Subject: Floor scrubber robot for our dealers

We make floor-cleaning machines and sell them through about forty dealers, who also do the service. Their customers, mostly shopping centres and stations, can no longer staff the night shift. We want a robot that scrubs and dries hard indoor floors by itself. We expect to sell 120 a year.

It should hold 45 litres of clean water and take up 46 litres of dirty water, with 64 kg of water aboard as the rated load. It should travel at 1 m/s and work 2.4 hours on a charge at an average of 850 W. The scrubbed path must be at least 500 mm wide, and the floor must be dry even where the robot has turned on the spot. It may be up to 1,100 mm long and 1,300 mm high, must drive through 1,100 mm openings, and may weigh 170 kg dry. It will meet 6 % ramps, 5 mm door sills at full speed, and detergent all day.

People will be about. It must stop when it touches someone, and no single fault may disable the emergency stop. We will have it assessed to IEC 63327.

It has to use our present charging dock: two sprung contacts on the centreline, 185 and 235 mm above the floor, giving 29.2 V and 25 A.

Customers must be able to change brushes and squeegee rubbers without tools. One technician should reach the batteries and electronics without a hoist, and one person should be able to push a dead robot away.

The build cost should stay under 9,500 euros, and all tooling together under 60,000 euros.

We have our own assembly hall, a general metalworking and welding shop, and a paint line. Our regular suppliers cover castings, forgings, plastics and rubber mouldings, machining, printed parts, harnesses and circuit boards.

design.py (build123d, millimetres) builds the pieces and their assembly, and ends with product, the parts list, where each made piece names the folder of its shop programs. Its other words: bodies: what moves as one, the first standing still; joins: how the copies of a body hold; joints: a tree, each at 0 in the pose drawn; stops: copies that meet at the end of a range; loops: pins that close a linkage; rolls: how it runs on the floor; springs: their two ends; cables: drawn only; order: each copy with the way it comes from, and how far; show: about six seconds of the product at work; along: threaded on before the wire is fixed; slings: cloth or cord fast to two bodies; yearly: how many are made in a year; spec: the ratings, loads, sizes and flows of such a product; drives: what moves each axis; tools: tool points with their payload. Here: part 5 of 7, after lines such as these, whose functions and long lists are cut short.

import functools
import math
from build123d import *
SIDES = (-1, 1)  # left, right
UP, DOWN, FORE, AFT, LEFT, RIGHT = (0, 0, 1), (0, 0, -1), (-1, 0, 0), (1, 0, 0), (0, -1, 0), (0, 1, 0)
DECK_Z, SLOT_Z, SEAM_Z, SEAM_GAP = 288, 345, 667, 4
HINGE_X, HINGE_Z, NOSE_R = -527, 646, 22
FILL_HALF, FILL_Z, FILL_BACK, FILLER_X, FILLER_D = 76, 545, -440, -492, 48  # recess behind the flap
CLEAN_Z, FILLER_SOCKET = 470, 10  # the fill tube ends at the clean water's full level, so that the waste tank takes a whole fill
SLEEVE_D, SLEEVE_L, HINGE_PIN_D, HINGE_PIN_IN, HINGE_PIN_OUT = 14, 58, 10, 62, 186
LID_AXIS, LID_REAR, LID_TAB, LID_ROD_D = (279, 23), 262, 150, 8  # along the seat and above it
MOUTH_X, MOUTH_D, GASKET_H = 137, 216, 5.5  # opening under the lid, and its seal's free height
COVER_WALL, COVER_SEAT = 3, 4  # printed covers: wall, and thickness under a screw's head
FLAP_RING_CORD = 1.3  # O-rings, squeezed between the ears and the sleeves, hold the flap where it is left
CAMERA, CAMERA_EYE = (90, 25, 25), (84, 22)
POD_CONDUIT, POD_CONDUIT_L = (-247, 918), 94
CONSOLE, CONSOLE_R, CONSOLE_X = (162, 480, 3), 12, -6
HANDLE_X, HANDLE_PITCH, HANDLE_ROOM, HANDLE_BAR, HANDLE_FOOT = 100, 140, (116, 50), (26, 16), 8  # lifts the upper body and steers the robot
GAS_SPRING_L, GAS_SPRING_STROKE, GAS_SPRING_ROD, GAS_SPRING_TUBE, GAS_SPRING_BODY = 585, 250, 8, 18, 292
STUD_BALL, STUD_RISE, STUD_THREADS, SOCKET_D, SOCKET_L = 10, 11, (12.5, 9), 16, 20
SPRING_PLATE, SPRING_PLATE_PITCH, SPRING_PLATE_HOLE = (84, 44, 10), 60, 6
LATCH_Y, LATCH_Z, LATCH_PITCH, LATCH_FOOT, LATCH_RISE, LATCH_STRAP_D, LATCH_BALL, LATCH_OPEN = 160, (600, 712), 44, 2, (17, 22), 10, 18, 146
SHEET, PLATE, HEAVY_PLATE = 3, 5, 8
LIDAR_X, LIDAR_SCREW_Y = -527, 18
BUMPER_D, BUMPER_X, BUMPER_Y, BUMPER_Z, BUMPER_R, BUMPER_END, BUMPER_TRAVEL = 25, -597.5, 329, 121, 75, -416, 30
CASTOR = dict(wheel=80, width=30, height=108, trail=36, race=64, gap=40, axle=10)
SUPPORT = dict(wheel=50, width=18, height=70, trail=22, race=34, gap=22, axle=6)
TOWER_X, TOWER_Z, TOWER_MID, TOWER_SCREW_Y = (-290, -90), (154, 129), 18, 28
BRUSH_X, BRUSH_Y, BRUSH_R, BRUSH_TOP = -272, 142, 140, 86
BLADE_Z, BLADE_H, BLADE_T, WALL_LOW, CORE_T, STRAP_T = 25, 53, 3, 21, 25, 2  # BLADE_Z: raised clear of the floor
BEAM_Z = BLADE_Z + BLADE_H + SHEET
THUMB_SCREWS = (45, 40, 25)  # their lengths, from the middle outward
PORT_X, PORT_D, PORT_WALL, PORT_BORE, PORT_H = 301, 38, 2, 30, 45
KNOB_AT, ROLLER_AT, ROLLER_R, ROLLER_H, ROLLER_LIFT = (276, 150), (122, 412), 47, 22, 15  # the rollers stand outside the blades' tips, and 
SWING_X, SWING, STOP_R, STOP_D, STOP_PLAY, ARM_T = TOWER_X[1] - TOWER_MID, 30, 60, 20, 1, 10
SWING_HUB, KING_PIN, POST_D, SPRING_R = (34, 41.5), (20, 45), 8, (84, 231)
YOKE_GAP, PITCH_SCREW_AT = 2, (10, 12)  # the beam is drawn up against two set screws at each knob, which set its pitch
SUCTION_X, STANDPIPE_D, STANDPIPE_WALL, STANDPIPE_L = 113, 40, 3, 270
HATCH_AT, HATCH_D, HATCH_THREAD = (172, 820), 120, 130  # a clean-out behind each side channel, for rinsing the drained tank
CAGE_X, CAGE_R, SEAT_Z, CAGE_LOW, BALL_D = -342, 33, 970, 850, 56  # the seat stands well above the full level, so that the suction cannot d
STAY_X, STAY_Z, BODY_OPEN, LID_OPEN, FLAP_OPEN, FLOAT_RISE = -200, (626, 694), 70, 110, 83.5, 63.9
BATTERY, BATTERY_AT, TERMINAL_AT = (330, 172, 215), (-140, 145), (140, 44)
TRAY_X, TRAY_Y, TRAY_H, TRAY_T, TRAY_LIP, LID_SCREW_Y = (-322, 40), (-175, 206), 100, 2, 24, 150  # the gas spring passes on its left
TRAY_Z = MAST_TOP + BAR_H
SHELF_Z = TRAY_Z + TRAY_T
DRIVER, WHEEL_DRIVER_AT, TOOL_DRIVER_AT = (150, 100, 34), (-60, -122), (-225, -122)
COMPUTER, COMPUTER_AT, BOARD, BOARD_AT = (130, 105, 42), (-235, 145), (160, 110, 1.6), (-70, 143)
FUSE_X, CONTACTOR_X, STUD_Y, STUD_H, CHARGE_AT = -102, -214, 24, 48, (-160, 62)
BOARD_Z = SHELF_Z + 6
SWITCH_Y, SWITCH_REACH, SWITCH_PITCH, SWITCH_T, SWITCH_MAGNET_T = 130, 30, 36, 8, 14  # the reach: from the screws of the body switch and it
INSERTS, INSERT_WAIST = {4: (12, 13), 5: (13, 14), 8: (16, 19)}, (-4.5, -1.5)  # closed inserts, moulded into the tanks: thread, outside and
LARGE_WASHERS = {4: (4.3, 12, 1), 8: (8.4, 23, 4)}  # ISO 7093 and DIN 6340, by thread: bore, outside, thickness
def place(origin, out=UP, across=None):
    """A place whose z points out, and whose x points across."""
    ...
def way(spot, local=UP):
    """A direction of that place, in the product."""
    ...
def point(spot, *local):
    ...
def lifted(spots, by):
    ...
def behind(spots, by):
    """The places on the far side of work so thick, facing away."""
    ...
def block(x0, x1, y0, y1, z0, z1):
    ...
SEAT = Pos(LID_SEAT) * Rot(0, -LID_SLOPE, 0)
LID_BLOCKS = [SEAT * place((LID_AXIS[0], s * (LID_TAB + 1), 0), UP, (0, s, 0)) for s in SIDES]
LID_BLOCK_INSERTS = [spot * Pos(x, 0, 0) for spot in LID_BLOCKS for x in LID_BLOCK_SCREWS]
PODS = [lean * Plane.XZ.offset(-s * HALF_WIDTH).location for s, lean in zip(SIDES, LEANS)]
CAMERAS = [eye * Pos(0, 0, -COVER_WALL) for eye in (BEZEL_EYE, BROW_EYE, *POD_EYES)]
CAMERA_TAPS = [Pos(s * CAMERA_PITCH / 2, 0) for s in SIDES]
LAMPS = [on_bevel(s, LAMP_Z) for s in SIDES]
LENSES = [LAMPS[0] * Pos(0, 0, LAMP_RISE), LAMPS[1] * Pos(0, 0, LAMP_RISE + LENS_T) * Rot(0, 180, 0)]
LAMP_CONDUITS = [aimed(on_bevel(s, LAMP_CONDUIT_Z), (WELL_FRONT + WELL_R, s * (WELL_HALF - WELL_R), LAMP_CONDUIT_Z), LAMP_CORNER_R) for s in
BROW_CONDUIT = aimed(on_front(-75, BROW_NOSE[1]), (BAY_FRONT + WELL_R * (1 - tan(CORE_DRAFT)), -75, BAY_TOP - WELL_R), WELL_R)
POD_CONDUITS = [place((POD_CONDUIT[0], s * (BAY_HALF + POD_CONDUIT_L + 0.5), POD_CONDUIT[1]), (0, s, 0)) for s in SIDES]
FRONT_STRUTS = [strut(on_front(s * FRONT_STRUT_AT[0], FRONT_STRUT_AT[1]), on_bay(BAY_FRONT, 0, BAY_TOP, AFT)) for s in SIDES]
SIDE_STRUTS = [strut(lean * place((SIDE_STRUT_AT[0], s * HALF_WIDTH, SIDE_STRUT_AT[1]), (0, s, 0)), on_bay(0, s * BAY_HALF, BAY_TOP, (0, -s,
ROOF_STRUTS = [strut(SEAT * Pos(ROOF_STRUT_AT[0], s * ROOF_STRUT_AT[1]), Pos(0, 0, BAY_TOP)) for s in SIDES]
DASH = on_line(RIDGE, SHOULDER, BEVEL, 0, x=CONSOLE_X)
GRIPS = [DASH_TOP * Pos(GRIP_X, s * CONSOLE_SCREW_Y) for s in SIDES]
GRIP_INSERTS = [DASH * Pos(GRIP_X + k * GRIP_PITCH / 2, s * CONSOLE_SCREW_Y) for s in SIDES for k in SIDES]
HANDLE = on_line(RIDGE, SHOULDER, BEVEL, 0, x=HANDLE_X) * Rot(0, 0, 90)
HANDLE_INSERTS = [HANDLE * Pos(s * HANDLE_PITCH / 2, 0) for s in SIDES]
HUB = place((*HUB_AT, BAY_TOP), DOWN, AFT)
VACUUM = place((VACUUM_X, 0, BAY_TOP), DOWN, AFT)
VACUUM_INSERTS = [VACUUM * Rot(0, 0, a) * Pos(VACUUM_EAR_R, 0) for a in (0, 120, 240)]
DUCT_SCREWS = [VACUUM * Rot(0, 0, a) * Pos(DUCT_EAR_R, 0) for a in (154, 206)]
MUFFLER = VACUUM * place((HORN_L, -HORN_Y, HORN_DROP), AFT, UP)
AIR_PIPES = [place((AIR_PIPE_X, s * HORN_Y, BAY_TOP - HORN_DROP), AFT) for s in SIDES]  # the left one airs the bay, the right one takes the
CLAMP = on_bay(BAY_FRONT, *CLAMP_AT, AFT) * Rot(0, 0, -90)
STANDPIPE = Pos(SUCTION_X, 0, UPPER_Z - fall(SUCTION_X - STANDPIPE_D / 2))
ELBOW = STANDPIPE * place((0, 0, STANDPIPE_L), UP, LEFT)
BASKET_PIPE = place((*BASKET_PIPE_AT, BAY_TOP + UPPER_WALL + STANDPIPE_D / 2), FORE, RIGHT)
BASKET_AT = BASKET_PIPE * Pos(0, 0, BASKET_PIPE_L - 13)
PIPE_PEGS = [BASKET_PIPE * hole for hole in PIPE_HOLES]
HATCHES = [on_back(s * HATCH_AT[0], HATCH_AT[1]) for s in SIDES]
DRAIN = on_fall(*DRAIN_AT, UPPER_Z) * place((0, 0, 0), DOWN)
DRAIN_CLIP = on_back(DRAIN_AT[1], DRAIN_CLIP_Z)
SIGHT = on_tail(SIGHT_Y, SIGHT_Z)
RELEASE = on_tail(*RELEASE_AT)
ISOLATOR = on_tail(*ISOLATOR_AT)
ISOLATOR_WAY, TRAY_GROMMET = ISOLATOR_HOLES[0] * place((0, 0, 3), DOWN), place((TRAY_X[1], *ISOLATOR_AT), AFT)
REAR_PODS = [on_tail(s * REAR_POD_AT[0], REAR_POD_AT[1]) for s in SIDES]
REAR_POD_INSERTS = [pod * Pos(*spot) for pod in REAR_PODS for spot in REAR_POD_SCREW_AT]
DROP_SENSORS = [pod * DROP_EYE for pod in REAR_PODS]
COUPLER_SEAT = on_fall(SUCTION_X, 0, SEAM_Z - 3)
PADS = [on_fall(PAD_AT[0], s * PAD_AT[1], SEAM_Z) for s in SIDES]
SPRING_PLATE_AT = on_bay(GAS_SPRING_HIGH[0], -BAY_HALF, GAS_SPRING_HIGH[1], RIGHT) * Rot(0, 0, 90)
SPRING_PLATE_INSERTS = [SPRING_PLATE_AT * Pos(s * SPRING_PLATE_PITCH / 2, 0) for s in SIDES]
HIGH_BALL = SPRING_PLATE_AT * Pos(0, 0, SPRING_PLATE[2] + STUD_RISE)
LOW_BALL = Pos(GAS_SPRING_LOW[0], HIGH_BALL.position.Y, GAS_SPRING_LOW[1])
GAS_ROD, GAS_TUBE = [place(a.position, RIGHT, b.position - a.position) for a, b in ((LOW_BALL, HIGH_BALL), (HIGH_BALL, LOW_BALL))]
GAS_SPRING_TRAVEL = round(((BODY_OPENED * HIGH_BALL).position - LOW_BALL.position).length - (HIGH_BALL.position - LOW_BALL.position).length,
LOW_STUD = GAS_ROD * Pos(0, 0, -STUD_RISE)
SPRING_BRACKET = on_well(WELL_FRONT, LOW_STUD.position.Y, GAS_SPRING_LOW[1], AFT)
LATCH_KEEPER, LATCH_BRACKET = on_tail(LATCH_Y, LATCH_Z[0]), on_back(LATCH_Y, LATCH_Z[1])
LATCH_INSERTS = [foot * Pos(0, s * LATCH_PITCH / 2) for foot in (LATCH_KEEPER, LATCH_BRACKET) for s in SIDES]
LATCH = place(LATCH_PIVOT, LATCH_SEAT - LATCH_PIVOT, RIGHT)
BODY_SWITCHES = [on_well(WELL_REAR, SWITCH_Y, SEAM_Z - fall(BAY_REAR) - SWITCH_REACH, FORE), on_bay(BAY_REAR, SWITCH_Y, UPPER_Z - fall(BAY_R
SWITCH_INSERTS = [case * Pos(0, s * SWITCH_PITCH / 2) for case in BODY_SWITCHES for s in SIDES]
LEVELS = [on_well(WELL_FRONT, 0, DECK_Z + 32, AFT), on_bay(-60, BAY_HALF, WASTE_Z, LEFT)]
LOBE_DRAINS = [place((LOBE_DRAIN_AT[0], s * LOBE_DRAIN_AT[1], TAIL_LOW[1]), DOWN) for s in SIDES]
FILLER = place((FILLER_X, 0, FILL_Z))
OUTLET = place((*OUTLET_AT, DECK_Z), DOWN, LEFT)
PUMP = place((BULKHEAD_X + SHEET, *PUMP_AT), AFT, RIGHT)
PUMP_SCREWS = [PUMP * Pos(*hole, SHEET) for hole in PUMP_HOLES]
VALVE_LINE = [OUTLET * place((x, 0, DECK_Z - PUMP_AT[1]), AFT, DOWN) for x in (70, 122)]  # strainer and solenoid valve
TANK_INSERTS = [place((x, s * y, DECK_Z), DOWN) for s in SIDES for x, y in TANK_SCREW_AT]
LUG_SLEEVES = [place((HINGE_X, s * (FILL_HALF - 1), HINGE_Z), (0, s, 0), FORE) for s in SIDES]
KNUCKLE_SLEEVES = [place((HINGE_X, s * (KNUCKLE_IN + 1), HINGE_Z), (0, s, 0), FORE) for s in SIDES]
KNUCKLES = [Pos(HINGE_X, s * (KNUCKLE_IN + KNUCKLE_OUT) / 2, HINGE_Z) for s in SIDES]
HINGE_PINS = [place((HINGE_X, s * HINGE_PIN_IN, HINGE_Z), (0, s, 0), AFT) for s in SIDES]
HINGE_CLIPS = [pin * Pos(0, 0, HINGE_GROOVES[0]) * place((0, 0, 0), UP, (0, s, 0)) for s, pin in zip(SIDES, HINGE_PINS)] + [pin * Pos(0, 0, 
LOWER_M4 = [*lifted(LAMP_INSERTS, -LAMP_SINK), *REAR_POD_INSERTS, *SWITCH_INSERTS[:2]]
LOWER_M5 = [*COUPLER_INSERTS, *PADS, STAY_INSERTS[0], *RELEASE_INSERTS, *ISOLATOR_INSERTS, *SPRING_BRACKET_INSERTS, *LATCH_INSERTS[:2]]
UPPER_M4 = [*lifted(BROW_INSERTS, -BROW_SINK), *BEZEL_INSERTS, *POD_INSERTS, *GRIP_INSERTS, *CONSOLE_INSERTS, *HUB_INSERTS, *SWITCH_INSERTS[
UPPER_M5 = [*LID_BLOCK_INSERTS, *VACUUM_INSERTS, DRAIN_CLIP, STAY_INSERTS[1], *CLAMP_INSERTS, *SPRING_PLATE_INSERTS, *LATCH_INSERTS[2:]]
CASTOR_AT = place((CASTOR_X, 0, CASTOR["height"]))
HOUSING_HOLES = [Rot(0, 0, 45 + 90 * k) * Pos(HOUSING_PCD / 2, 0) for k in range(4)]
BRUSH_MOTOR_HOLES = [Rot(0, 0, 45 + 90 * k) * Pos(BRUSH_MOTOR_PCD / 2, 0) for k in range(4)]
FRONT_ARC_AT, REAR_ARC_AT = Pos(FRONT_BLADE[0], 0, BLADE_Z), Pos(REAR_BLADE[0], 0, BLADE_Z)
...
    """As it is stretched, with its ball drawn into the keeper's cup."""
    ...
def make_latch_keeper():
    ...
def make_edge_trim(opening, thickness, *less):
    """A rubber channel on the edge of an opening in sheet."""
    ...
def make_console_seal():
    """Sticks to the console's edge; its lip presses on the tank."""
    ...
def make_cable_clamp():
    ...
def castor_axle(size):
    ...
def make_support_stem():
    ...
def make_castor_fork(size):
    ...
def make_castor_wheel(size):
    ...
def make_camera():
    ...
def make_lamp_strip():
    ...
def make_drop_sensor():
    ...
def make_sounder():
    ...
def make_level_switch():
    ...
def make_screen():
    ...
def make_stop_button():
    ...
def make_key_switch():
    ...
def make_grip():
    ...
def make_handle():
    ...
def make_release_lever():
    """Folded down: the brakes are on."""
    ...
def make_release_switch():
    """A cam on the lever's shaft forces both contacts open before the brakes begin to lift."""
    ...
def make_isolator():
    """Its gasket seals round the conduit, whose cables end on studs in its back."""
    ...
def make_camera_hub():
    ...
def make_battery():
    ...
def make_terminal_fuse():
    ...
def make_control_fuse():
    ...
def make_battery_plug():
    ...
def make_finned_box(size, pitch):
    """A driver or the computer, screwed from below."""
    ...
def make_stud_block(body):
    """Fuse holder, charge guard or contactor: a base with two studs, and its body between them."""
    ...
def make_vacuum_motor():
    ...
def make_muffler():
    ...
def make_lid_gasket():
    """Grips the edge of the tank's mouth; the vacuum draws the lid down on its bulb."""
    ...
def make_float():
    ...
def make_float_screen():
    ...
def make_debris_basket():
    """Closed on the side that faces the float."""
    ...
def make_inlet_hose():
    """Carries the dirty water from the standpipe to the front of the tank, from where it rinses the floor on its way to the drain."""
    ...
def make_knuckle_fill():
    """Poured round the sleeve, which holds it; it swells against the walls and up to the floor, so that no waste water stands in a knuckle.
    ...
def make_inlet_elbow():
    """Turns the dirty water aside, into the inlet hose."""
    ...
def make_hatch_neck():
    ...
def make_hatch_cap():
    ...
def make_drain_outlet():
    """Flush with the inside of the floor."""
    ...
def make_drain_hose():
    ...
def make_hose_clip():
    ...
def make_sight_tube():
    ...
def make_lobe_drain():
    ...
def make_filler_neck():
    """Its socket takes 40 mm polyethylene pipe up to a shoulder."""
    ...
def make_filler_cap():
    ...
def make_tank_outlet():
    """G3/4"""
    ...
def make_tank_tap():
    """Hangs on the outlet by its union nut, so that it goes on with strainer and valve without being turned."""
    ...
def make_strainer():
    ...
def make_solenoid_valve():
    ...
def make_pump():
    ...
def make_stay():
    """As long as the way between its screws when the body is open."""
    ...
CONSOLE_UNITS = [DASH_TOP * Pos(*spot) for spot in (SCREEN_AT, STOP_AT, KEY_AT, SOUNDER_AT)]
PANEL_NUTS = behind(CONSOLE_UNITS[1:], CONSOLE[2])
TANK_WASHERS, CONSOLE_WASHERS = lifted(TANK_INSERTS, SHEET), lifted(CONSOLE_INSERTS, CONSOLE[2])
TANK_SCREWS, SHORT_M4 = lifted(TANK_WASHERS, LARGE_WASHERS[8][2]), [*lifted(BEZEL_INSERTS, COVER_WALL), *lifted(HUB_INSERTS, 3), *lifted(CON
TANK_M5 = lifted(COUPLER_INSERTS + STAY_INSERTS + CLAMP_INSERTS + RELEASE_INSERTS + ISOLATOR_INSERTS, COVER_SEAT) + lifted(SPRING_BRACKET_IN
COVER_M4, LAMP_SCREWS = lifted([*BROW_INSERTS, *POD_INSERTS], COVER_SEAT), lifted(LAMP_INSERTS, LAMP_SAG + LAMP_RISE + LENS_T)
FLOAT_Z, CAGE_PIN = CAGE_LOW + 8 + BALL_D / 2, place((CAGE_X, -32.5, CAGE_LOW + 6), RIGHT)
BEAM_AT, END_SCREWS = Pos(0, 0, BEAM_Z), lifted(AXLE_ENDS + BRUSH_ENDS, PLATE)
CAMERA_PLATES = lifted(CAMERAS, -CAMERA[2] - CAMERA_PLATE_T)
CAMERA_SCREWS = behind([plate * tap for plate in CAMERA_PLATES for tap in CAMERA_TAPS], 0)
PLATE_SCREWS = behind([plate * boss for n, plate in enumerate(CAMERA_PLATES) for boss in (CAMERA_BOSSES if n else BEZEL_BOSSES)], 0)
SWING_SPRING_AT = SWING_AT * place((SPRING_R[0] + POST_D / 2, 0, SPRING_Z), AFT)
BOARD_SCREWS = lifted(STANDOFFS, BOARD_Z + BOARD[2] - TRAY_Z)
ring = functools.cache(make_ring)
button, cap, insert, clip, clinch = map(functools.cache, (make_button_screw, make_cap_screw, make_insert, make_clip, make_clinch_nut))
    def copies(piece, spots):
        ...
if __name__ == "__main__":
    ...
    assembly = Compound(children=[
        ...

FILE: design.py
        SWING_AT * BEAM_AT * make_swing_arm(),  # Swing arm-1
        ROLL_AT * Pos(0, 0, -HEAVY_PLATE) * make_roll_lug(),  # Roll lug-1
        YOKE_AT * make_yoke(),  # Yoke-1
        *copies(make_set_screw(6, 16), lifted(PITCH_NUTS, 16 - ARM_T - YOKE_GAP)),  # Pitch screw
        *copies(make_nut(6, 10, 3), PITCH_NUTS),  # Pitch nut
        *copies(make_swing_hub(), SWING_HUBS),  # Swing hub
        *copies(make_bush(KING_PIN[0], 23, 11.5, 30, 1.5), SWING_BUSHES),  # Swing bush
        *copies(make_spring_post(), SPRING_POSTS),  # Spring post
        SWING_SPRING_AT * make_swing_spring(),  # Swing spring-1
        Pos(0, 0, BEAM_Z - SHEET) * make_beam_plate(),  # Beam plate-1
        FRONT_ARC_AT * make_beam_wall(),  # Beam wall-1
        Pos(PORT_X, 0, BEAM_Z) * make_suction_port(),  # Suction port-1
        *copies(make_support_bracket(), SUPPORT_BRACKETS),  # Support bracket
        *copies(make_roller_post(), ROLLERS),  # Roller post
        *copies(make_weld_stud(), lifted(KNOBS, -ARM_T - YOKE_GAP)),  # Beam stud
        *copies(make_star_knob(), KNOBS),  # Star knob
        FRONT_ARC_AT * make_front_blade(),  # Front blade-1
        Pos(0, 0, BLADE_Z) * make_squeegee_core(),  # Squeegee core-1
        REAR_ARC_AT * make_rear_blade(),  # Rear blade-1
        REAR_ARC_AT * make_blade_strap(),  # Blade strap-1
        *copies(make_thumb_screw(THUMB_SCREWS[0]), THUMBS[THUMB_SCREWS[0]]),  # Inner thumb screw
        *copies(make_thumb_screw(THUMB_SCREWS[1]), THUMBS[THUMB_SCREWS[1]]),  # Middle thumb screw
        *copies(make_thumb_screw(THUMB_SCREWS[2]), THUMBS[THUMB_SCREWS[2]]),  # Outer thumb screw
        *copies(make_guide_roller(), lifted(ROLLERS, ROLLER_LIFT)),  # Guide roller
        *copies(ring(6.4, 12, 1.6), lifted(ROLLERS, ROLLER_TOP)),  # Roller washer
        *copies(cap(6, 12), lifted(ROLLERS, ROLLER_TOP + 1.6)),  # Roller screw
        *copies(make_support_stem(), SUPPORTS),  # Support stem
        *copies(make_castor_fork(SUPPORT), SUPPORTS),  # Support fork
        *copies(make_castor_wheel(SUPPORT), SUPPORTS),  # Support wheel
        *copies(make_nut(8, 13, 4), SUPPORT_NUTS),  # Support nut

        Pos() * make_lower_tank(),  # Lower tank-1
        *copies(insert(4), LOWER_M4 + UPPER_M4),  # Insert M4
        *copies(insert(5), LOWER_M5 + UPPER_M5),  # Insert M5
        *copies(insert(8), TANK_INSERTS + HANDLE_INSERTS),  # Insert M8
        *copies(ring(*LARGE_WASHERS[8]), TANK_WASHERS),  # Tank washer
        *copies(cap(8, 20), TANK_SCREWS),  # Tank screw
        *copies(make_hinge_sleeve(), LUG_SLEEVES + KNUCKLE_SLEEVES),  # Hinge sleeve
        *copies(make_hinge_pin(), HINGE_PINS),  # Hinge pin
        *copies(clip(10), HINGE_CLIPS),  # Hinge clip
        Pos() * make_flap(),  # Flap-1
        *copies(make_o_ring(HINGE_PIN_D, FLAP_RING_CORD), lifted(LUG_SLEEVES, -0.5)),  # Flap ring
        *copies(make_lamp_conduit(), [conduit[0] * Pos(0, 0, -conduit[2]) for conduit in LAMP_CONDUITS]),  # Lamp conduit
        LAMPS[0] * make_left_lamp_base(),  # Left lamp base-1
        LAMPS[1] * make_right_lamp_base(),  # Right lamp base-1
        *copies(make_lamp_strip(), LAMPS),  # Lamp strip
        *copies(make_lens(), LENSES),  # Lens
        *copies(button(4, 16), LAMP_SCREWS),  # Lamp screw
        FILLER * make_filler_neck(),  # Filler neck-1
        Pos(FILLER_X, 0, CLEAN_Z) * make_fill_tube(),  # Fill tube-1
        FILLER * make_filler_cap(),  # Filler cap-1
        SIGHT * make_sight_tube(),  # Sight tube-1
        *copies(make_level_switch(), LEVELS),  # Level switch
        *copies(make_lobe_drain(), LOBE_DRAINS),  # Drain plug
        OUTLET * make_tank_outlet(),  # Tank outlet-1
        OUTLET * make_tank_tap(),  # Tank tap-1
        VALVE_LINE[0] * make_strainer(),  # Strainer-1
        VALVE_LINE[1] * make_solenoid_valve(),  # Solenoid valve-1
        PUMP * make_pump(),  # Pump-1
        *copies(button(5, 8), PUMP_SCREWS),  # Pump screw
        Pos() * make_hose_coupler(),  # Hose coupler-1
        RELEASE * make_release_lever(),  # Release lever-1
        RELEASE * make_release_switch(),  # Release switch-1
        ISOLATOR_WAY * make_isolator_conduit(),  # Isolator conduit-1
        ISOLATOR * make_isolator(),  # Isolator-1
        *copies(make_rear_pod(), REAR_PODS),  # Rear pod
        *copies(make_drop_sensor(), DROP_SENSORS),  # Drop sensor
        *copies(button(4, 12), lifted(REAR_POD_INSERTS, COVER_SEAT)),  # Rear pod screw
        *copies(button(5, 12), TANK_M5),  # Tank screw M5
        COUPLER_SEAT * make_coupler_seal(),  # Coupler seal-1
        *copies(make_stud_pad(20, SEAM_GAP + 0.5), PADS),  # Body pad
        BODY_SWITCHES[0] * make_body_switch(SWITCH_T),  # Body switch-1
        BODY_SWITCHES[1] * make_body_switch(SWITCH_MAGNET_T),  # Body switch magnet-1
        *copies(button(4, 12), lifted(SWITCH_INSERTS, COVER_SEAT)),  # Switch screw
        Pos() * make_stay(),  # Stay-1
        SPRING_BRACKET * make_gas_spring_bracket(),  # Gas spring bracket-1
        LOW_STUD * make_ball_stud(STUD_THREADS[0]),  # Gas spring stud-1
        *copies(make_lock_nut(6, 10, 5.2, 7), behind([LOW_STUD], SHEET)),  # Gas spring nut
        GAS_ROD * make_gas_spring_rod(),  # Gas spring rod-1
        GAS_TUBE * make_gas_spring_tube(),  # Gas spring tube-1
        SPRING_PLATE_AT * make_gas_spring_plate(),  # Gas spring plate-1
        *copies(button(5, 20), lifted(SPRING_PLATE_INSERTS, SPRING_PLATE[2])),  # Gas spring screw
        HIGH_BALL * Pos(0, 0, -STUD_RISE) * make_ball_stud(STUD_THREADS[1]),  # Ball stud-1
        LATCH_KEEPER * make_latch_keeper(),  # Latch keeper-1
        LATCH_BRACKET * make_latch_bracket(),  # Latch bracket-1
        LATCH * make_latch_strap(),  # Latch strap-1
        *copies(button(5, 10), lifted(LATCH_INSERTS, LATCH_FOOT)),  # Latch screw

        *copies(make_battery(), BATTERIES),  # Battery
        BATTERIES[0] * Pos(*TERMINAL_AT, BATTERY[2] + 16) * make_terminal_fuse(),  # Terminal fuse-1
        Pos() * make_battery_plug(),  # Battery plug-1
        *copies(make_battery_bar(), BARS),  # Battery bar
        *copies(make_bar_pad(), BAR_PADS),  # Bar pad
        *copies(make_pan_pad(), PAN_PADS),  # Pan pad
        *copies(cap(6, 10), BAR_SCREWS + TRAY_SCREWS),  # Bar screw
        *copies(clinch(6), BAR_NUTS),  # Bar nut
        Pos(0, 0, TRAY_Z) * make_tray(),  # Tray-1
        Pos(0, 0, TRAY_Z) * make_edge_trim(TRAY_OPENINGS[0], TRAY_T),  # Front tray trim-1
        Pos(0, 0, TRAY_Z) * make_edge_trim(TRAY_OPENINGS[1], TRAY_T),  # Rear tray trim-1
        TRAY_GROMMET * make_grommet(),  # Tray grommet-1
        *copies(clinch(4), COVER_NUTS),  # Tray nut
        *copies(ring(3, 4.2, BOARD_Z - TRAY_Z), STANDOFFS),  # Standoff
        Pos(*WHEEL_DRIVER_AT, SHELF_Z) * make_finned_box(DRIVER, 60),  # Wheel driver-1
        Pos(*TOOL_DRIVER_AT, SHELF_Z) * make_finned_box(DRIVER, 60),  # Tool driver-1
        Pos(*COMPUTER_AT, SHELF_Z) * make_finned_box(COMPUTER, 50),  # Computer-1
        Pos(FUSE_X, 0, SHELF_Z) * make_stud_block(pad(18, 34, 2, 22, 32)),  # Fuse-1
        Pos(CONTACTOR_X, STUD_Y, SHELF_Z + STUD_H) * make_control_fuse(),  # Control fuse-1
        Pos(CONTACTOR_X, 0, SHELF_Z) * make_stud_block(disc(32, 22, 58)),  # Contactor-1
        place((*CHARGE_AT, SHELF_Z), UP, RIGHT) * make_stud_block(pad(34, 30, 3, 22, 27)),  # Charge guard-1
        *copies(button(4, 8), UNIT_SCREWS),  # Unit screw
        Pos(*BOARD_AT, BOARD_Z) * make_controller_board(),  # Controller board-1
        *copies(cap(3, 6), BOARD_SCREWS),  # Board screw
        Pos(0, 0, TRAY_Z) * make_tray_cover(),  # Tray cover-1
        Pos(0, 0, TRAY_Z + TRAY_H) * make_edge_trim(HARNESS_SLOT, TRAY_T, block(-400, TRAY_X[0] + TRAY_LIP + 2, 0, TRAY_Y[1], -5, 5)),  # Cover trim-1
        *copies(button(4, 8), COVER_SCREWS),  # Cover screw

        Pos() * make_upper_tank(),  # Upper tank-1
        BROW_CONDUIT[0] * Pos(0, 0, -BROW_CONDUIT[2]) * make_brow_conduit(),  # Brow conduit-1
        *copies(make_pod_conduit(), lifted(POD_CONDUITS, -POD_CONDUIT_L)),  # Pod conduit
        *copies(make_front_strut(), [tip for tip, _, _ in FRONT_STRUTS]),  # Front strut
        *copies(make_side_strut(), [tip for tip, _, _ in SIDE_STRUTS]),  # Side strut
        *copies(make_roof_strut(), [tip for tip, _, _ in ROOF_STRUTS]),  # Roof strut
        STANDPIPE * make_standpipe(),  # Standpipe-1
        ELBOW * make_inlet_elbow(),  # Inlet elbow-1
        Pos() * make_inlet_hose(),  # Inlet hose-1
        BASKET_PIPE * make_basket_pipe(),  # Basket pipe-1
        *copies(make_pipe_peg(), lifted(PIPE_PEGS, -STANDPIPE_WALL)),  # Pipe peg
        BASKET_AT * make_debris_basket(),  # Debris basket-1
        *copies(make_hatch_neck(), HATCHES),  # Hatch neck
        *copies(make_hatch_cap(), HATCHES),  # Hatch cap
        *copies(make_knuckle_fill(), KNUCKLES),  # Knuckle fill
        *copies(make_air_pipe(), AIR_PIPES),  # Air pipe
        CLAMP * make_cable_clamp(),  # Cable clamp-1
        Pos() * make_brow(),  # Brow-1
        Pos() * make_bezel(),  # Bezel-1
        PODS[0] * make_left_pod(),  # Left pod-1
        PODS[1] * make_right_pod(),  # Right pod-1
        *copies(make_camera(), CAMERAS),  # Camera
        CAMERA_PLATES[0] * make_bezel_plate(),  # Bezel plate-1
        *copies(make_camera_plate(), CAMERA_PLATES[1:]),  # Camera plate
        *copies(cap(3, 6), CAMERA_SCREWS),  # Camera screw
        *copies(make_tapping_screw(2.9, 9.5), PLATE_SCREWS),  # Plate screw

        *copies(button(4, 12), COVER_M4),  # Pod screw
        *copies(ring(*LARGE_WASHERS[4]), CONSOLE_WASHERS),  # Console washer
        *copies(button(4, 10), SHORT_M4),  # Panel screw
        HUB * make_camera_hub(),  # Camera hub-1
        DASH * make_console(),  # Console-1
        DASH * make_console_seal(),  # Console seal-1
        CONSOLE_UNITS[0] * make_screen(),  # Screen-1
        CONSOLE_UNITS[1] * make_stop_button(),  # Stop button-1
        CONSOLE_UNITS[2] * make_key_switch(),  # Key switch-1
        CONSOLE_UNITS[3] * make_sounder(),  # Sounder-1
        *copies(make_nut(22, 26, 5), PANEL_NUTS),  # Panel nut
        *copies(make_grip(), GRIPS),  # Grip
        *copies(button(4, 16), lifted(GRIP_INSERTS, CONSOLE[2] + 6)),  # Grip screw
        HANDLE * make_handle(),  # Handle-1
        *copies(cap(8, 20), lifted(HANDLE_INSERTS, HANDLE_FOOT)),  # Handle screw
        VACUUM * make_vacuum_seal(),  # Vacuum seal-1
        VACUUM * make_vacuum_motor(),  # Vacuum motor-1
        MUFFLER * make_muffler(),  # Muffler-1
        *copies(cap(5, 16), lifted(LID_BLOCK_INSERTS + VACUUM_INSERTS, 8)),  # Block screw
        Pos() * make_float_duct(),  # Float duct-1
        *copies(make_tapping_screw(3.5, 19), DUCT_SCREWS),  # Duct screw
        Pos(CAGE_X, 0, FLOAT_Z) * make_float(),  # Float-1
        CAGE_PIN * make_dowel(4, 65),  # Cage pin-1
        place((CAGE_X, 0, SEAT_Z), DOWN) * make_float_screen(),  # Float screen-1
        DRAIN * make_drain_outlet(),  # Drain outlet-1
        Pos() * make_drain_hose(),  # Drain hose-1
        DRAIN_CLIP * make_hose_clip(),  # Drain clip-1
        DRAIN_CLIP * Pos(0, 0, 1) * button(5, 8),  # Drain clip screw-1
        SEAT * Pos(MOUTH_X, 0, 0) * make_lid_gasket(),  # Lid gasket-1
        SEAT * make_lid(),  # Lid-1
        SEAT * place((LID_AXIS[0], -LID_ROD_L / 2, LID_AXIS[1]), RIGHT) * make_lid_rod(),  # Lid rod-1
        *copies(make_lid_block(), LID_BLOCKS),  # Lid block
    ])


# ---------------------------------------------------------------- Product
BLUE, ORANGE, FRAME_PAINT, RED = "#3f8df0", "#f4784e", "#2e2e30 paint", "#e8362c"
STEEL, STAINLESS, ALUMINIUM, TANK_PLASTIC = "mild steel S235", "stainless steel 304", "aluminium 6061-T6", "HDPE"


def one(name, *numbers):
    return [f"{name}-{n}" for n in numbers or (1,)]


def run_of(name, first, last):
    return one(name, *range(first, last + 1))


def both(*names):
    return [copy for name in names for copy in one(name, 1, 2)]


def firsts(*names):
    return [f"{name}-1" for name in names]


def made(material, finish, *names):
    return {name: {"folder": name.lower().replace(" ", "_"), "material": material, "finish": finish} for name in names}


def standard(code, *names):
    """Screws, nuts, pins and clips are stainless (A2), for the wet."""
    return {name: {"bought": code, **({"material": STAINLESS, "finish": "stainless steel"} if code.startswith(("ISO", "DIN", "STUD", "TAPPING")) else {})} for name in names}


def bought(title, material, finish, grams, *threads):
    return {"bought": title, "material": material, "finish": finish, "grams": grams, **({"threads": list(threads)} if threads else {})}


def thread(d, z0, z1, spot=Pos(), male=False, pitch=None):
    coarse = {3: 0.5, 4: 0.7, 5: 0.8, 6: 1, 8: 1.25, 16: 2}
    return {"male": male, "d": d, "pitch": pitch or coarse[d], "from": point(spot, 0, 0, z0), "to": point(spot, 0, 0, z1)}


def joined(kind, copies, partners):
    """Each copy to its partner, or all to the one partner."""
    return [[copy, partner, kind] for copy, partner in zip(copies, [partners] * len(copies) if isinstance(partners, str) else partners)]


def twice(copies):
    return [copy for copy in copies for _ in range(2)]


def hinge(name, on, moves, spot, axis=RIGHT, **more):
    return {"name": name, "type": "hinge", "on": on, "moves": moves, "at": point(spot, 0, 0, 0), "axis": list(axis), **more}


def put(copies, heading=None, travel=0):
    return {"put": copies, "from": list(heading), "travel": travel} if heading else {"put": copies}


def lead(copies, *moves):
    return {"put": copies, "path": [list(move) for move in moves]}


def fit(name, spots, travel, first=1, local=UP):
    """Each copy comes along the axis of its place; those that come the same way share a step."""
    ways = {}
    for n, spot in enumerate(spots, first):
        ways.setdefault(tuple(way(spot, local)), []).append(f"{name}-{n}")
    return [put(copies, heading, travel) for heading, copies in ways.items()]


def group(name, *steps):
    return {"group": name, "steps": list(steps)}


def outward(side):
    return 0, side, 0


WHEEL_DRIVE = "brushless gear motor 24 V 250 W, 30:1, 20 mm hollow shaft, with encoder and spring brake with cable release"
BRUSH_DRIVE = "flat DC gear motor 24 V 200 W, 15:1, 180 rpm, 20 mm shaft, sealed"
LIFT_DRIVE = "electric linear actuator 24 V, 500 N, 10 mm/s, stroke 60, self-locking, with end switches"
BRUSH_NAME = "disc scrubbing brush 280 mm, polypropylene, with a steel disc for a magnetic hub"
CASTOR_NAME, SUPPORT_NAME = "black swivel castor with 80 x 30 nylon wheel, holes 80 x 60, 120 kg", "black swivel castor with 50 x 18 rubber wheel, stem M8, 40 kg"
GAS_SPRING_NAME = "gas spring 8/18, stroke 250, length 585, 250 N, with two ball joints M6"
LATCH_NAME, RELEASE_NAME = "rubber draw latch with T-handle, 150 long, on a stainless bracket, 400 N", "over-centre hand lever for two Bowden cables, with safety switch, 2 NC, positive opening"
BLACK, BLACK_RUBBER, ZINC, GAS = "#19191b plastic", "black rubber", "zinc steel", dict(pitch=1.814)
UNDER_UNIT = lambda *spots: [thread(4, 0, 8, Pos(*spot)) for spot in spots]

PIECES = {
    **made("structural steel S355", FRAME_PAINT, "Frame deck", "Front plate", "Rail", "Front ear", "Rear ear", "Castor seat", "Web", "Gusset", "Bulkhead", "Band lug", "Bumper lug", "Skid lug"),
    **made(STEEL, FRAME_PAINT, "Mast", "Battery pan", "Link", "Tower foot", "Tower cheek", "Brush plate", "Battery bar"),
    **made(STEEL, "#8e8d90 paint", "Band"),
    **made(STEEL, "#19191b paint", "Bumper"),
    **made(STAINLESS, "stainless steel", "Skid", "Bumper rod", "Link pin", "Actuator pin", "Pin spacer", "Hinge pin", "Lid rod", "Swing plate", "Stop post", "Swing arm", "Swing hub", "Spring post",
           "Bumper spring", "Swing spring", "Axle", "Bearing spacer", "End washer", "Blade strap", "Roll lug", "Yoke", "Camera plate", "Bezel plate"),
    **made(STAINLESS, FRAME_PAINT, "Beam plate", "Beam wall", "Suction port", "Support bracket", "Roller post"),
    **made(STAINLESS, RED + " paint", "Skirt band"),
    **made(ALUMINIUM, "black anodised aluminium", "Bearing housing", "Brush hub", "Brush cone"),
    **made(ALUMINIUM, "polished aluminium", "Rim"),
    **made("aluminium 5052-H32", "aluminium", "Tray", "Tray cover"),
    **made("brass C360", "nickel", "Docking contact"),
    **made(TANK_PLASTIC, BLUE + " plastic", "Lower tank", "Upper tank"),
    **made(TANK_PLASTIC, "#77787a plastic", "Lid"),
    **made(TANK_PLASTIC, BLACK, "Lamp conduit", "Brow conduit", "Pod conduit", "Front strut", "Side strut", "Roof strut", "Standpipe", "Air pipe", "Hinge sleeve", "Squeegee core"),
    **made("acetal (POM)", BLACK, "Insulator", "Guide roller"),
    **made("PA12", ORANGE + " paint", "Brow", "Bezel", "Flap"),
    **made("PA12", BLUE + " paint", "Left pod", "Right pod", "Lid block"),
    **made("PA12", "#55504f paint", "Left lamp base", "Right lamp base"),
    **made("PA12", "grey plastic", "Float duct", "Hose coupler"),
    **made("acrylic", "#dcd6e0 plastic", "Lens"),
    **made("ABS", BLACK, "Console", "Shroud"),
    **made("rubber NR", RED + " rubber", "Rear blade"),
    **made("rubber NR", BLACK_RUBBER, "Front blade"),
    **made("rubber NR", "#8b898b rubber", "Skirt"),
    **made("foam", "black foam", "Coupler seal", "Vacuum seal", "Bar pad"),
    **made("FR4", "green", "Controller board"),
    **made("structural steel S355", FRAME_PAINT, "Switch lug"),
    **made(STAINLESS, "stainless steel", "King pin sleeve", "Gas spring bracket", "Gas spring plate"),
    **made(TANK_PLASTIC, BLACK, "Isolator conduit", "Basket pipe"),
    **made("PA12", BLUE + " paint", "Rear pod"),
    **made(TANK_PLASTIC, BLACK, "Pipe peg"),
    **made("foam", "black foam", "Pan pad"),
    **made(TANK_PLASTIC, BLACK, "Fill tube"),

    **standard("ISO7380 M4x8", "Unit screw", "Cover screw", "Lug screw"), **standard("ISO7380 M4x10", "Panel screw"), **standard("ISO7380 M4x12", "Contact screw", "Pod screw", "Rear pod screw", "Switch screw"),
    **standard("ISO7380 M4x16", "Lamp screw", "Grip screw", "Skirt screw"), **standard("ISO7380 M5x8", "Band screw", "Pump screw", "Drain clip screw"),
    **standard("ISO7380 M5x12", "Tank screw M5"), **standard("ISO7380 M8x20", "End screw"), **standard("ISO4762 M3x6", "Board screw", "Camera screw"), **standard("ISO4762 M3x8", "Lidar screw"),
    **standard("ISO4762 M5x16", "Block screw"), **standard("ISO4762 M6x10", "Bar screw"), **standard("ISO4762 M6x12", "Roller screw"), **standard("ISO4762 M6x20", "Brush motor screw"),
    **standard("ISO4762 M16x80", "King pin"), **standard("ISO4762 M8x25", "Housing screw"), **standard("ISO4017 M8x12", "Castor bolt"),
    **standard("ISO4017 M8x20", "Deck bolt"), **standard("ISO4017 M8x25", "Squeegee bolt"), **standard("ISO7040 M8", "Tower nut"), **standard("TAPPING 3.5x19", "Duct screw"),
    **standard("ISO10511 M4", "Skirt nut", "Insulator nut"), **standard("ISO4032 M10", "Skid nut"), **standard("ISO4035 M8", "Support nut"), **standard("ISO7040 M16", "King pin nut"),
    **standard("ISO7089 M6", "Roller washer"), **standard("DIN6799 7", "Link clip"), **standard("DIN6799 8", "Actuator clip", "Hinge clip"), **standard("DIN6799 12", "Bumper clip"),
    **standard("BEARING 6004", "Bearing inner ring", "Bearing outer ring"), **standard("ISO2338 4x65", "Cage pin"), **standard("MAGNET 20x5", "Hub magnet"),
    **standard("CLINCH M4", "Tray nut"), **standard("CLINCH M5", "Frame nut"), **standard("CLINCH M6", "Bar nut"), **standard("STANDOFF M3x8", "Standoff"),
    **standard("STUD M4x15", "Insulator stud"), **standard("ISO7089 M16", "King pin washer", "Bumper washer"), **standard("ISO7040 M6", "Gas spring nut"),
    **standard("ISO7380 M5x10", "Latch screw"), **standard("ISO7380 M5x20", "Gas spring screw"),
    **standard("TAPPING 2.9x9.5", "Plate screw"), **standard("ISO4762 M8x20", "Handle screw", "Tank screw"), **standard("ISO4026 M6x16", "Pitch screw"), **standard("ISO4035 M6", "Pitch nut"),
    **standard("DIN137 M4", "Lug washer"), **standard("ORING 10x1.3", "Flap ring"),
    **{f"Insert M{d}": bought(f"closed-end mould-in insert M{d} x {length} with hexagon waist, brass", "brass", "brass", d * d // 6, thread(d, 0, 2.5 - length)) for d, (_, length) in INSERTS.items()},
    **{f"{seat} thumb screw": bought(f"knurled thumb screw M5 x {length}, low, head 20 x 4", STAINLESS, "stainless steel", 10 + length // 7, thread(5, 0, -length, male=True))
       for seat, length in zip(("Inner", "Middle", "Outer"), THUMB_SCREWS)},
    **{name: bought(f"rubber edge trim for {thickness} mm sheet, {length} long", "rubber EPDM", BLACK_RUBBER, length // 40)
       for name, thickness, length in (("Front deck trim", SHEET, 220), ("Rear deck trim", SHEET, 380), ("Front tray trim", TRAY_T, 270), ("Rear tray trim", TRAY_T, 330), ("Cover trim", TRAY_T, 210))},
    "Console seal": bought("self-adhesive lip seal, EPDM, 1270 long", "rubber EPDM", BLACK_RUBBER, 16),
    "Cable clamp": bought("split cord grip bar for seven cables, two holes 5.5", "TPE", BLACK, 32),
    "Key": bought("parallel key DIN6885 A 6 x 6 x 18, steel C45", "steel C45", "steel", 5),
    "Drive pin": bought("grooved pin ISO 8740, 8 x 20, stainless", STAINLESS, "stainless steel", 8),
    "Shroud spacer": bought("spacer ring 6.4 x 10 x 3, stainless", STAINLESS, "stainless steel", 1),
    "Brush motor washer": bought("large washer ISO7093 M6, 18 x 1.6", STAINLESS, "stainless steel", 3),
    "Tank washer": bought("heavy washer DIN 6340 M8, 23 x 4", STAINLESS, "stainless steel", 11),
    "Console washer": bought("large washer ISO7093 M4, 12 x 1", STAINLESS, "stainless steel", 0.8),
    "Tray grommet": bought("rubber grommet for a 30 mm hole, 30 x 24, 2 mm panel", "rubber", BLACK_RUBBER, 4),
    "Axle seal": bought("rotary shaft seal 25 x 42 x 7, type A, nbr", "rubber NBR", BLACK_RUBBER, 10),
    "Axle circlip": bought("shaft circlip DIN 471 20 x 1.2, stainless", STAINLESS, "stainless steel", 2),
    "Cable lug": bought("tube cable lug 6 mm2, M4, angled, tinned", "copper", "nickel", 4),
    "Link bush": bought("flanged plain bush 8 x 10 x 5.5, flange 15, plastic", "acetal (POM)", "dark grey plastic", 0.4),
    "Swing bush": bought("flanged plain bush 20 x 23 x 11.5, flange 30, plastic", "acetal (POM)", "dark grey plastic", 2.3),
    "Beam stud": bought("weld stud M6 x 25, ISO 13918 PT, stainless A2-50", STAINLESS, "stainless steel", 5, thread(6, 2, 25, male=True)),
    "Star knob": bought("star knob 32, M6 bush", "PA6", BLACK, 12, thread(6, 0, 15)),
    "Panel nut": bought("panel nut M22x1", "PA6", BLACK, 2, thread(22, 0, 5, pitch=1)),
    "Bumper plug": bought("ribbed end plug for 25 x 2 tube", "TPE", BLACK, 5),
    "Body pad": bought("rubber stop buffer 20 x 4.5, stud M5", "rubber", BLACK_RUBBER, 4, thread(5, 0, -8, male=True)),
    "Grip": bought("bow handle, 64 mm between holes, polyamide", "PA6", BLACK, 16),
    "Handle": bought("bow handle, 140 mm between holes, 50 mm clear, polyamide", "PA6", BLACK, 115),
    "Release lever": bought(RELEASE_NAME, ZINC, FRAME_PAINT, 220), "Release switch": bought(RELEASE_NAME, "PA6", "red plastic", 35),
    "Stay": bought("stay cord 4 mm, polyester, with two eyes", "fabric", "black fabric", 8),
    "Gas spring stud": bought(GAS_SPRING_NAME, ZINC, ZINC, 9, thread(6, 0, -STUD_THREADS[0], male=True)),
    "Gas spring rod": bought(GAS_SPRING_NAME, "steel C35", "chrome", 127), "Gas spring tube": bought(GAS_SPRING_NAME, STEEL, "black paint", 175),
    "Ball stud": bought(GAS_SPRING_NAME, ZINC, ZINC, 8, thread(6, 0, -STUD_THREADS[1], male=True)),
    "Latch bracket": bought(LATCH_NAME, STAINLESS, "stainless steel", 30), "Latch strap": bought(LATCH_NAME, "rubber EPDM", BLACK_RUBBER, 24),
    "Latch keeper": bought("cup keeper for a rubber draw latch, stainless", STAINLESS, "stainless steel", 28),

    "Castor plate": bought(CASTOR_NAME, ZINC, ZINC, 295), "Castor fork": bought(CASTOR_NAME, ZINC, FRAME_PAINT, 256), "Castor wheel": bought(CASTOR_NAME, "PA6", "#2a2a2c plastic", 101),
    "Support stem": bought(SUPPORT_NAME, ZINC, ZINC, 40, thread(8, 0, 15, male=True)), "Support fork": bought(SUPPORT_NAME, ZINC, FRAME_PAINT, 70), "Support wheel": bought(SUPPORT_NAME, "rubber", BLACK_RUBBER, 30),
    "Tyre": bought("press-on polyurethane tyre 250 x 70, for a 140 rim", "TPU", "#2c2b2d rubber", 2600),
    "Wheel gearmotor": bought(WHEEL_DRIVE, "aluminium", "#3a3c40 paint", 4300, *[thread(8, -PLATE, -PLATE - 14, hole) for hole in HOUSING_HOLES]),
    "Wheel gearmotor output": bought(WHEEL_DRIVE, "steel", "steel", 200),
    "Brush gearmotor": bought(BRUSH_DRIVE, "aluminium", "#3a3c40 paint", 3400, *[thread(6, TOWER_Z[0], TOWER_Z[0] + 15, hole) for hole in BRUSH_MOTOR_HOLES]),
    "Brush gearmotor shaft": bought(BRUSH_DRIVE, "steel", "steel", 340, thread(8, BRUSH_TOP + 1, BRUSH_TOP + 1 + END_TAP)),
    "Brush": bought(BRUSH_NAME, "PP", "#2e2e30 plastic", 1000), "Brush steel disc": bought(BRUSH_NAME, "steel", ZINC, 100),
    "Lift actuator": bought(LIFT_DRIVE, "aluminium", "aluminium", 760), "Lift actuator rod": bought(LIFT_DRIVE, STAINLESS, "stainless steel", 130),

    "Sonar": bought("twin ultrasonic range sensor 24 V, RS-485, in a rubber cup", "rubber", "#161617 rubber", 70),
    "Drop sensor": bought("infrared range sensor 24 V, RS-485, 0.05 to 1 m, in a rubber grommet", "rubber", "#161617 rubber", 15),
    "Lidar": bought("planar lidar 24 V 3 W, 270 degrees, 25 m", "aluminium", BLACK, 150, *[thread(3, 0, 6, Pos(0, s * LIDAR_SCREW_Y)) for s in SIDES]),
    "Camera": bought("stereo depth camera, USB 5 V 2 W, 90 x 25 x 25", "aluminium", "#10151c plastic", 72, *[thread(3, -CAMERA[2], 5 - CAMERA[2], tap) for tap in CAMERA_TAPS]),
    "Camera hub": bought("powered USB 3 hub, four ports of 0.9 A, supply 24 V", "aluminium", BLACK, 110),
    "Lamp strip": bought("LED strip 24 V 1 W, 100 mm, self-adhesive", "silicone", "white plastic", 4),
    "Bumper switch": bought("inductive proximity switch M12x1, 24 V 300 mA, 6 mm range, normally closed, with lock nut", "brass", "nickel", 30, thread(12, 0, 45, male=True, pitch=1)),
    "Level switch": bought("optical level switch 24 V, in a push-in sealing grommet", "rubber EPDM", BLACK, 14),
    "Body switch": bought("coded magnetic safety switch, two reed contacts 24 V 0.5 A, on at 12 mm, two holes 4.5", "PA6", BLACK, 22),
    "Body switch magnet": bought("potted coded magnet 50 x 36 x 14, two holes 4.5", "PA6", BLACK, 45),
    "Screen": bought("touch screen 5 inch, 24 V 3 W, with foam tape", "PC", "#0c0e12 plastic", 210),
    "Stop button": bought("emergency stop button 22 mm, 40 mm head, twist release, 2 NC, slim body", "PA6", "red plastic", 45, thread(22, 0, -14, male=True, pitch=1)),
    "Key switch": bought("panel key switch 22 mm, 2 positions, maintained, 1 NO, slim body", "zinc", "chrome", 60, thread(22, 0, -14, male=True, pitch=1)),
    "Sounder": bought("panel buzzer 22 mm, 24 V 20 mA, 90 dB, sealed", "PA6", BLACK, 20, thread(22, 0, -14, male=True, pitch=1)),
    "Battery": bought("LiFePO4 battery 12.8 V 100 Ah, with protection board, shunt, thermistor and isolated CAN port", "ABS", "#22262b plastic", 11000,
                      *[thread(8, 16, 4, Pos(s * TERMINAL_AT[0], TERMINAL_AT[1], BATTERY[2])) for s in SIDES]),
    "Terminal fuse": bought("battery terminal fuse 125 A, shrouded, with captive M8 bolt", "PA6", "red plastic", 60, thread(8, 0, -10, male=True)),
    "Battery plug": bought("shrouded two-pole battery plug and socket, 110 A, keyed, for 16 mm2", "PA6", "red plastic", 40),
    "Control fuse": bought("stud-mounted fuse holder M8, with 10 A fuse", "PA6", BLACK, 15, thread(8, -7, 0)),
    "Wheel driver": bought("dual brushless motor driver 24 V, 2 x 30 A, CAN, with brake outputs, torque-off and forward-enable inputs", "aluminium", "#30343a paint", 480, *UNDER_UNIT((-60, 0), (60, 0))),
    "Tool driver": bought("three-channel DC motor driver 24 V, 3 x 25 A, CAN, with torque-off input", "aluminium", "#30343a paint", 480, *UNDER_UNIT((-60, 0), (60, 0))),
    "Computer": bought("fanless computer 24 V 25 W, with radio and inertial unit", "aluminium", "aluminium", 720, *UNDER_UNIT((-50, 0), (50, 0))),
    "Fuse": bought("bolt-down fuse 80 A in its holder", "PA6", BLACK, 70, *UNDER_UNIT((0, -STUD_Y), (0, STUD_Y))),
    "Isolator": bought("sealed surface-mounted battery isolator switch 24 V 100 A, with gasket", "PA6", "red plastic", 190),
    "Charge guard": bought("ideal diode module 24 V, with 40 A fuse and an open-collector output for input present", "aluminium", "#30343a paint", 120, *UNDER_UNIT((0, -STUD_Y), (0, STUD_Y))),
    "Contactor": bought("DC contactor 100 A, coil 24 V 5 W, with mirror contact", "PA6", BLACK, 220, *UNDER_UNIT((0, -STUD_Y), (0, STUD_Y)), thread(8, 22, STUD_H, Pos(0, STUD_Y), male=True)),

    "Vacuum motor": bought("two-stage bypass vacuum motor 24 V 400 W, tangential outlet", ZINC, ZINC, 2300),
    "Lid gasket": bought("edge seal with sponge bulb, EPDM, for 8 mm wall, 680 long", "rubber EPDM", BLACK_RUBBER, 45),
    "Muffler": bought("foam-lined exhaust silencer, 38 mm socket with band clip, 40 mm spigot", "PP", BLACK, 120),
    "Float": bought("hollow float ball 56 mm", "PP", "white plastic", 14),
    "Float screen": bought("push-on float screen for a 66 mm cage, 40 mesh", "TPE", BLACK, 30),
    "Debris basket": bought("push-on debris basket 62 x 100, 3 mm mesh", "TPE", BLACK, 35),
    "Inlet elbow": bought("rubber elbow for 40 mm pipe, 90 degrees", "rubber EPDM", BLACK_RUBBER, 40),
    "Inlet hose": bought("corrugated suction hose 40 mm, 500 long, with a push-in cuff", "rubber EPDM", BLACK_RUBBER, 190),
    "Knuckle fill": bought("foaming polyurethane resin, closed-cell, 45 ml", "foam resin", "black foam", 14),
    "Hatch neck": bought("spin-weld inspection neck 120 mm", TANK_PLASTIC, BLACK, 60, thread(HATCH_THREAD, 20, 5, male=True, pitch=5)),
    "Hatch cap": bought("inspection cap 130 mm, with seal", TANK_PLASTIC, BLACK, 105, thread(HATCH_THREAD, 5, 20, pitch=5)),
    "Drain outlet": bought("spin-weld outlet with barb for 32 mm hose", TANK_PLASTIC, BLACK, 14),
    "Drain hose": bought("corrugated drain hose, 32 mm bore, 900 long, with cuff and plug", "rubber EPDM", BLACK_RUBBER, 330),
    "Drain clip": bought("spring clip for 38 mm hose", STAINLESS, "stainless steel", 12),
    "Sight tube": bought("sight tube 12 mm, natural polyethylene, with two weld-in elbows", TANK_PLASTIC, "clear", 18),
    "Drain plug": bought("spin-weld drain boss 16 mm, with flush screw plug", TANK_PLASTIC, BLACK, 3),
    "Filler neck": bought("spin-weld filler neck 48 mm, with fusion socket for 40 mm pipe", TANK_PLASTIC, BLACK, 24, thread(56, 22, 6, male=True, pitch=4)),
    "Filler cap": bought("vented filler cap 56 mm", TANK_PLASTIC, BLACK, 30, thread(56, 6, 22, pitch=4)),
    "Tank outlet": bought("spin-weld tank outlet G3/4", TANK_PLASTIC, BLACK, 10, thread(26.4, 16, 5, male=True, **GAS)),
    "Tank tap": bought("angle ball valve G1/2, with union nut G3/4", "PP", BLACK, 60, thread(26.4, 5, 16, **GAS), thread(21, 0, -13, OUTLET.inverse() * VALVE_LINE[0], **GAS)),
    "Strainer": bought("line strainer G1/2, 80 mesh", "PP", "white plastic", 70, thread(21, 0, -12, male=True, **GAS), thread(21, 52, 39, **GAS)),
    "Solenoid valve": bought("water solenoid valve 24 V 5 W, G1/2 to hose barb, closed at rest", "PA6", BLACK, 110, thread(21, 0, -12, male=True, **GAS)),
    "Pump": bought("diaphragm pump 24 V 20 W, 2 l/min", "PP", BLACK, 520),
    "Nozzle": bought("elbow drip nozzle M10x1, hose 8 mm, brass", "brass", "brass", 24, thread(10, 0, -PLATE, male=True, pitch=1)),
    "Hose tee": bought("hose tee 8 mm with stud M5, brass", "brass", "brass", 38, thread(5, 0, -PLATE, male=True)),
}

BODIES = {"frame": firsts("Frame deck"), "castor fork": firsts("Castor fork"), "castor wheel": firsts("Castor wheel"), "flap": firsts("Flap"), "float": firsts("Float"), "lid": firsts("Lid"),
          "bumper": [*firsts("Bumper"), *both("Bumper rod", "Bumper plug", "Bumper clip")],
          "swing arm": [*firsts("Swing arm", "Swing hub", "Spring post", "Roll lug"), *both("Swing bush"), "King pin-2", "King pin washer-2", "King pin sleeve-2", "King pin nut-2"],
          "gas spring rod": firsts("Gas spring rod"), "gas spring tube": firsts("Gas spring tube"), "latch": firsts("Latch strap"),
          "squeegee": ["Swing hub-2", *one("Swing bush", 3, 4), *run_of("Pitch screw", 1, 4), *run_of("Pitch nut", 1, 4),
                       *firsts("Yoke", "Beam plate", "Beam wall", "Suction port", "Front blade", "Squeegee core", "Rear blade", "Blade strap"), *run_of("Support nut", 1, 4),
                       *both("Support bracket", "Roller post", "Beam stud", "Star knob", "Inner thumb screw", "Middle thumb screw", "Outer thumb screw", "Roller washer", "Roller screw", "Support stem")],
          "upper body": [*firsts("Upper tank", "Brow conduit", "Standpipe", "Brow", "Bezel", "Left pod", "Right pod", "Camera hub", "Console", "Console seal", "Screen", "Stop button", "Key switch", "Vacuum seal", "Vacuum motor", "Muffler",
                                 "Float duct", "Cage pin", "Drain hose", "Drain clip", "Drain clip screw", "Lid gasket", "Lid rod", "Body switch magnet", "Cable clamp"), *both("Pod conduit", "Air pipe", "Duct screw", "Grip", "Lid block"),
                         *firsts("Inlet elbow", "Inlet hose", "Basket pipe", "Debris basket", "Float screen", "Drain outlet", "Handle", "Sounder", "Gas spring plate", "Ball stud", "Latch bracket"),
                         *both("Front strut", "Side strut", "Roof strut", "Handle screw", "Hatch neck", "Hatch cap", "Knuckle fill", "Pipe peg", "Gas spring screw"), *one("Switch screw", 3, 4), *one("Latch screw", 3, 4),
                         *one("Insert M8", 7, 8), "Bezel plate-1", *run_of("Camera plate", 1, 3), *run_of("Camera screw", 1, 8), *run_of("Plate screw", 1, 8),
                         *run_of("Insert M4", len(LOWER_M4) + 1, len(LOWER_M4 + UPPER_M4)), *run_of("Insert M5", len(LOWER_M5) + 1, len(LOWER_M5 + UPPER_M5)), *one("Hinge sleeve", 3, 4), *run_of("Camera", 1, 4),
                         *run_of("Panel nut", 1, len(PANEL_NUTS)), *run_of("Pod screw", 1, 10), *run_of("Console washer", 1, len(CONSOLE_WASHERS)), *run_of("Panel screw", 1, len(SHORT_M4)), *run_of("Grip screw", 1, 4), *run_of("Block screw", 1, 7), "Level switch-2", *run_of("Tank screw M5", 4, 6)],
          "deck": [*firsts("Brush plate", "Shroud", "Hose tee"), *both("Skirt", "Skirt band", "Brush gearmotor", "Nozzle", "Deck bolt"), *run_of("Skirt screw", 1, 10), *run_of("Skirt nut", 1, 10),
                   *run_of("Shroud spacer", 1, 8), *run_of("Brush motor washer", 1, 8), *run_of("Brush motor screw", 1, 8)],
          "squeegee carrier": [*firsts("Swing plate", "Stop post", "King pin", "King pin washer", "King pin sleeve", "King pin nut", "Swing spring"), *both("Squeegee bolt"), "Spring post-2"]}
JOINTS = [hinge("castor swivel", "frame", "castor fork", CASTOR_AT, UP), hinge("castor roll", "castor fork", "castor wheel", CASTOR_AT * castor_axle(CASTOR)),
          {"name": "bumper", "type": "slide", "on": "frame", "moves": "bumper", "at": [BUMPER_X, 0, BUMPER_Z], "axis": list(AFT), "range": [0, BUMPER_TRAVEL]},
          # The gas spring takes 50 of the shut body's 87 N m; from 25 degrees it lifts the body, and holds it on the stay with 72 N m
          hinge("body hinge", "frame", "upper body", Pos(HINGE_X, 0, HINGE_Z), LEFT, range=[0, BODY_OPEN], after={"latch": 40}, holds_by="hand"),
          hinge("gas spring eye", "frame", "gas spring rod", LOW_BALL),
          {"name": "gas spring", "type": "slide", "on": "gas spring rod", "moves": "gas spring tube", "at": point(GAS_ROD, GAS_SPRING_BODY / 2, 0, 0), "axis": way(GAS_ROD, AFT), "range": [0, GAS_SPRING_TRAVEL]},
          hinge("latch", "upper body", "latch", LATCH, LEFT, range=[0, LATCH_OPEN], holds_by=firsts("Latch strap", "Latch keeper")),
          hinge("lid", "upper body", "lid", SEAT * Pos(LID_AXIS[0], 0, LID_AXIS[1]), range=[0, LID_OPEN], holds_by="hand"),
          hinge("flap", "frame", "flap", Pos(HINGE_X, 0, HINGE_Z), range=[0, FLAP_OPEN], holds_by=firsts("Flap ring", "Flap")),
          {"name": "float", "type": "slide", "on": "upper body", "moves": "float", "at": [CAGE_X, 0, FLOAT_Z], "axis": list(UP), "range": [0, FLOAT_RISE], "holds_by": "load"}]
LOOPS = [{"between": ["gas spring tube", "upper body"], "type": "ball", "at": point(HIGH_BALL, 0, 0, 0), "axis": list(RIGHT)}]
DRIVES, MAST_ORDER = [], one("Mast", 1, 2, 2, 1)  # the mast under each bar screw
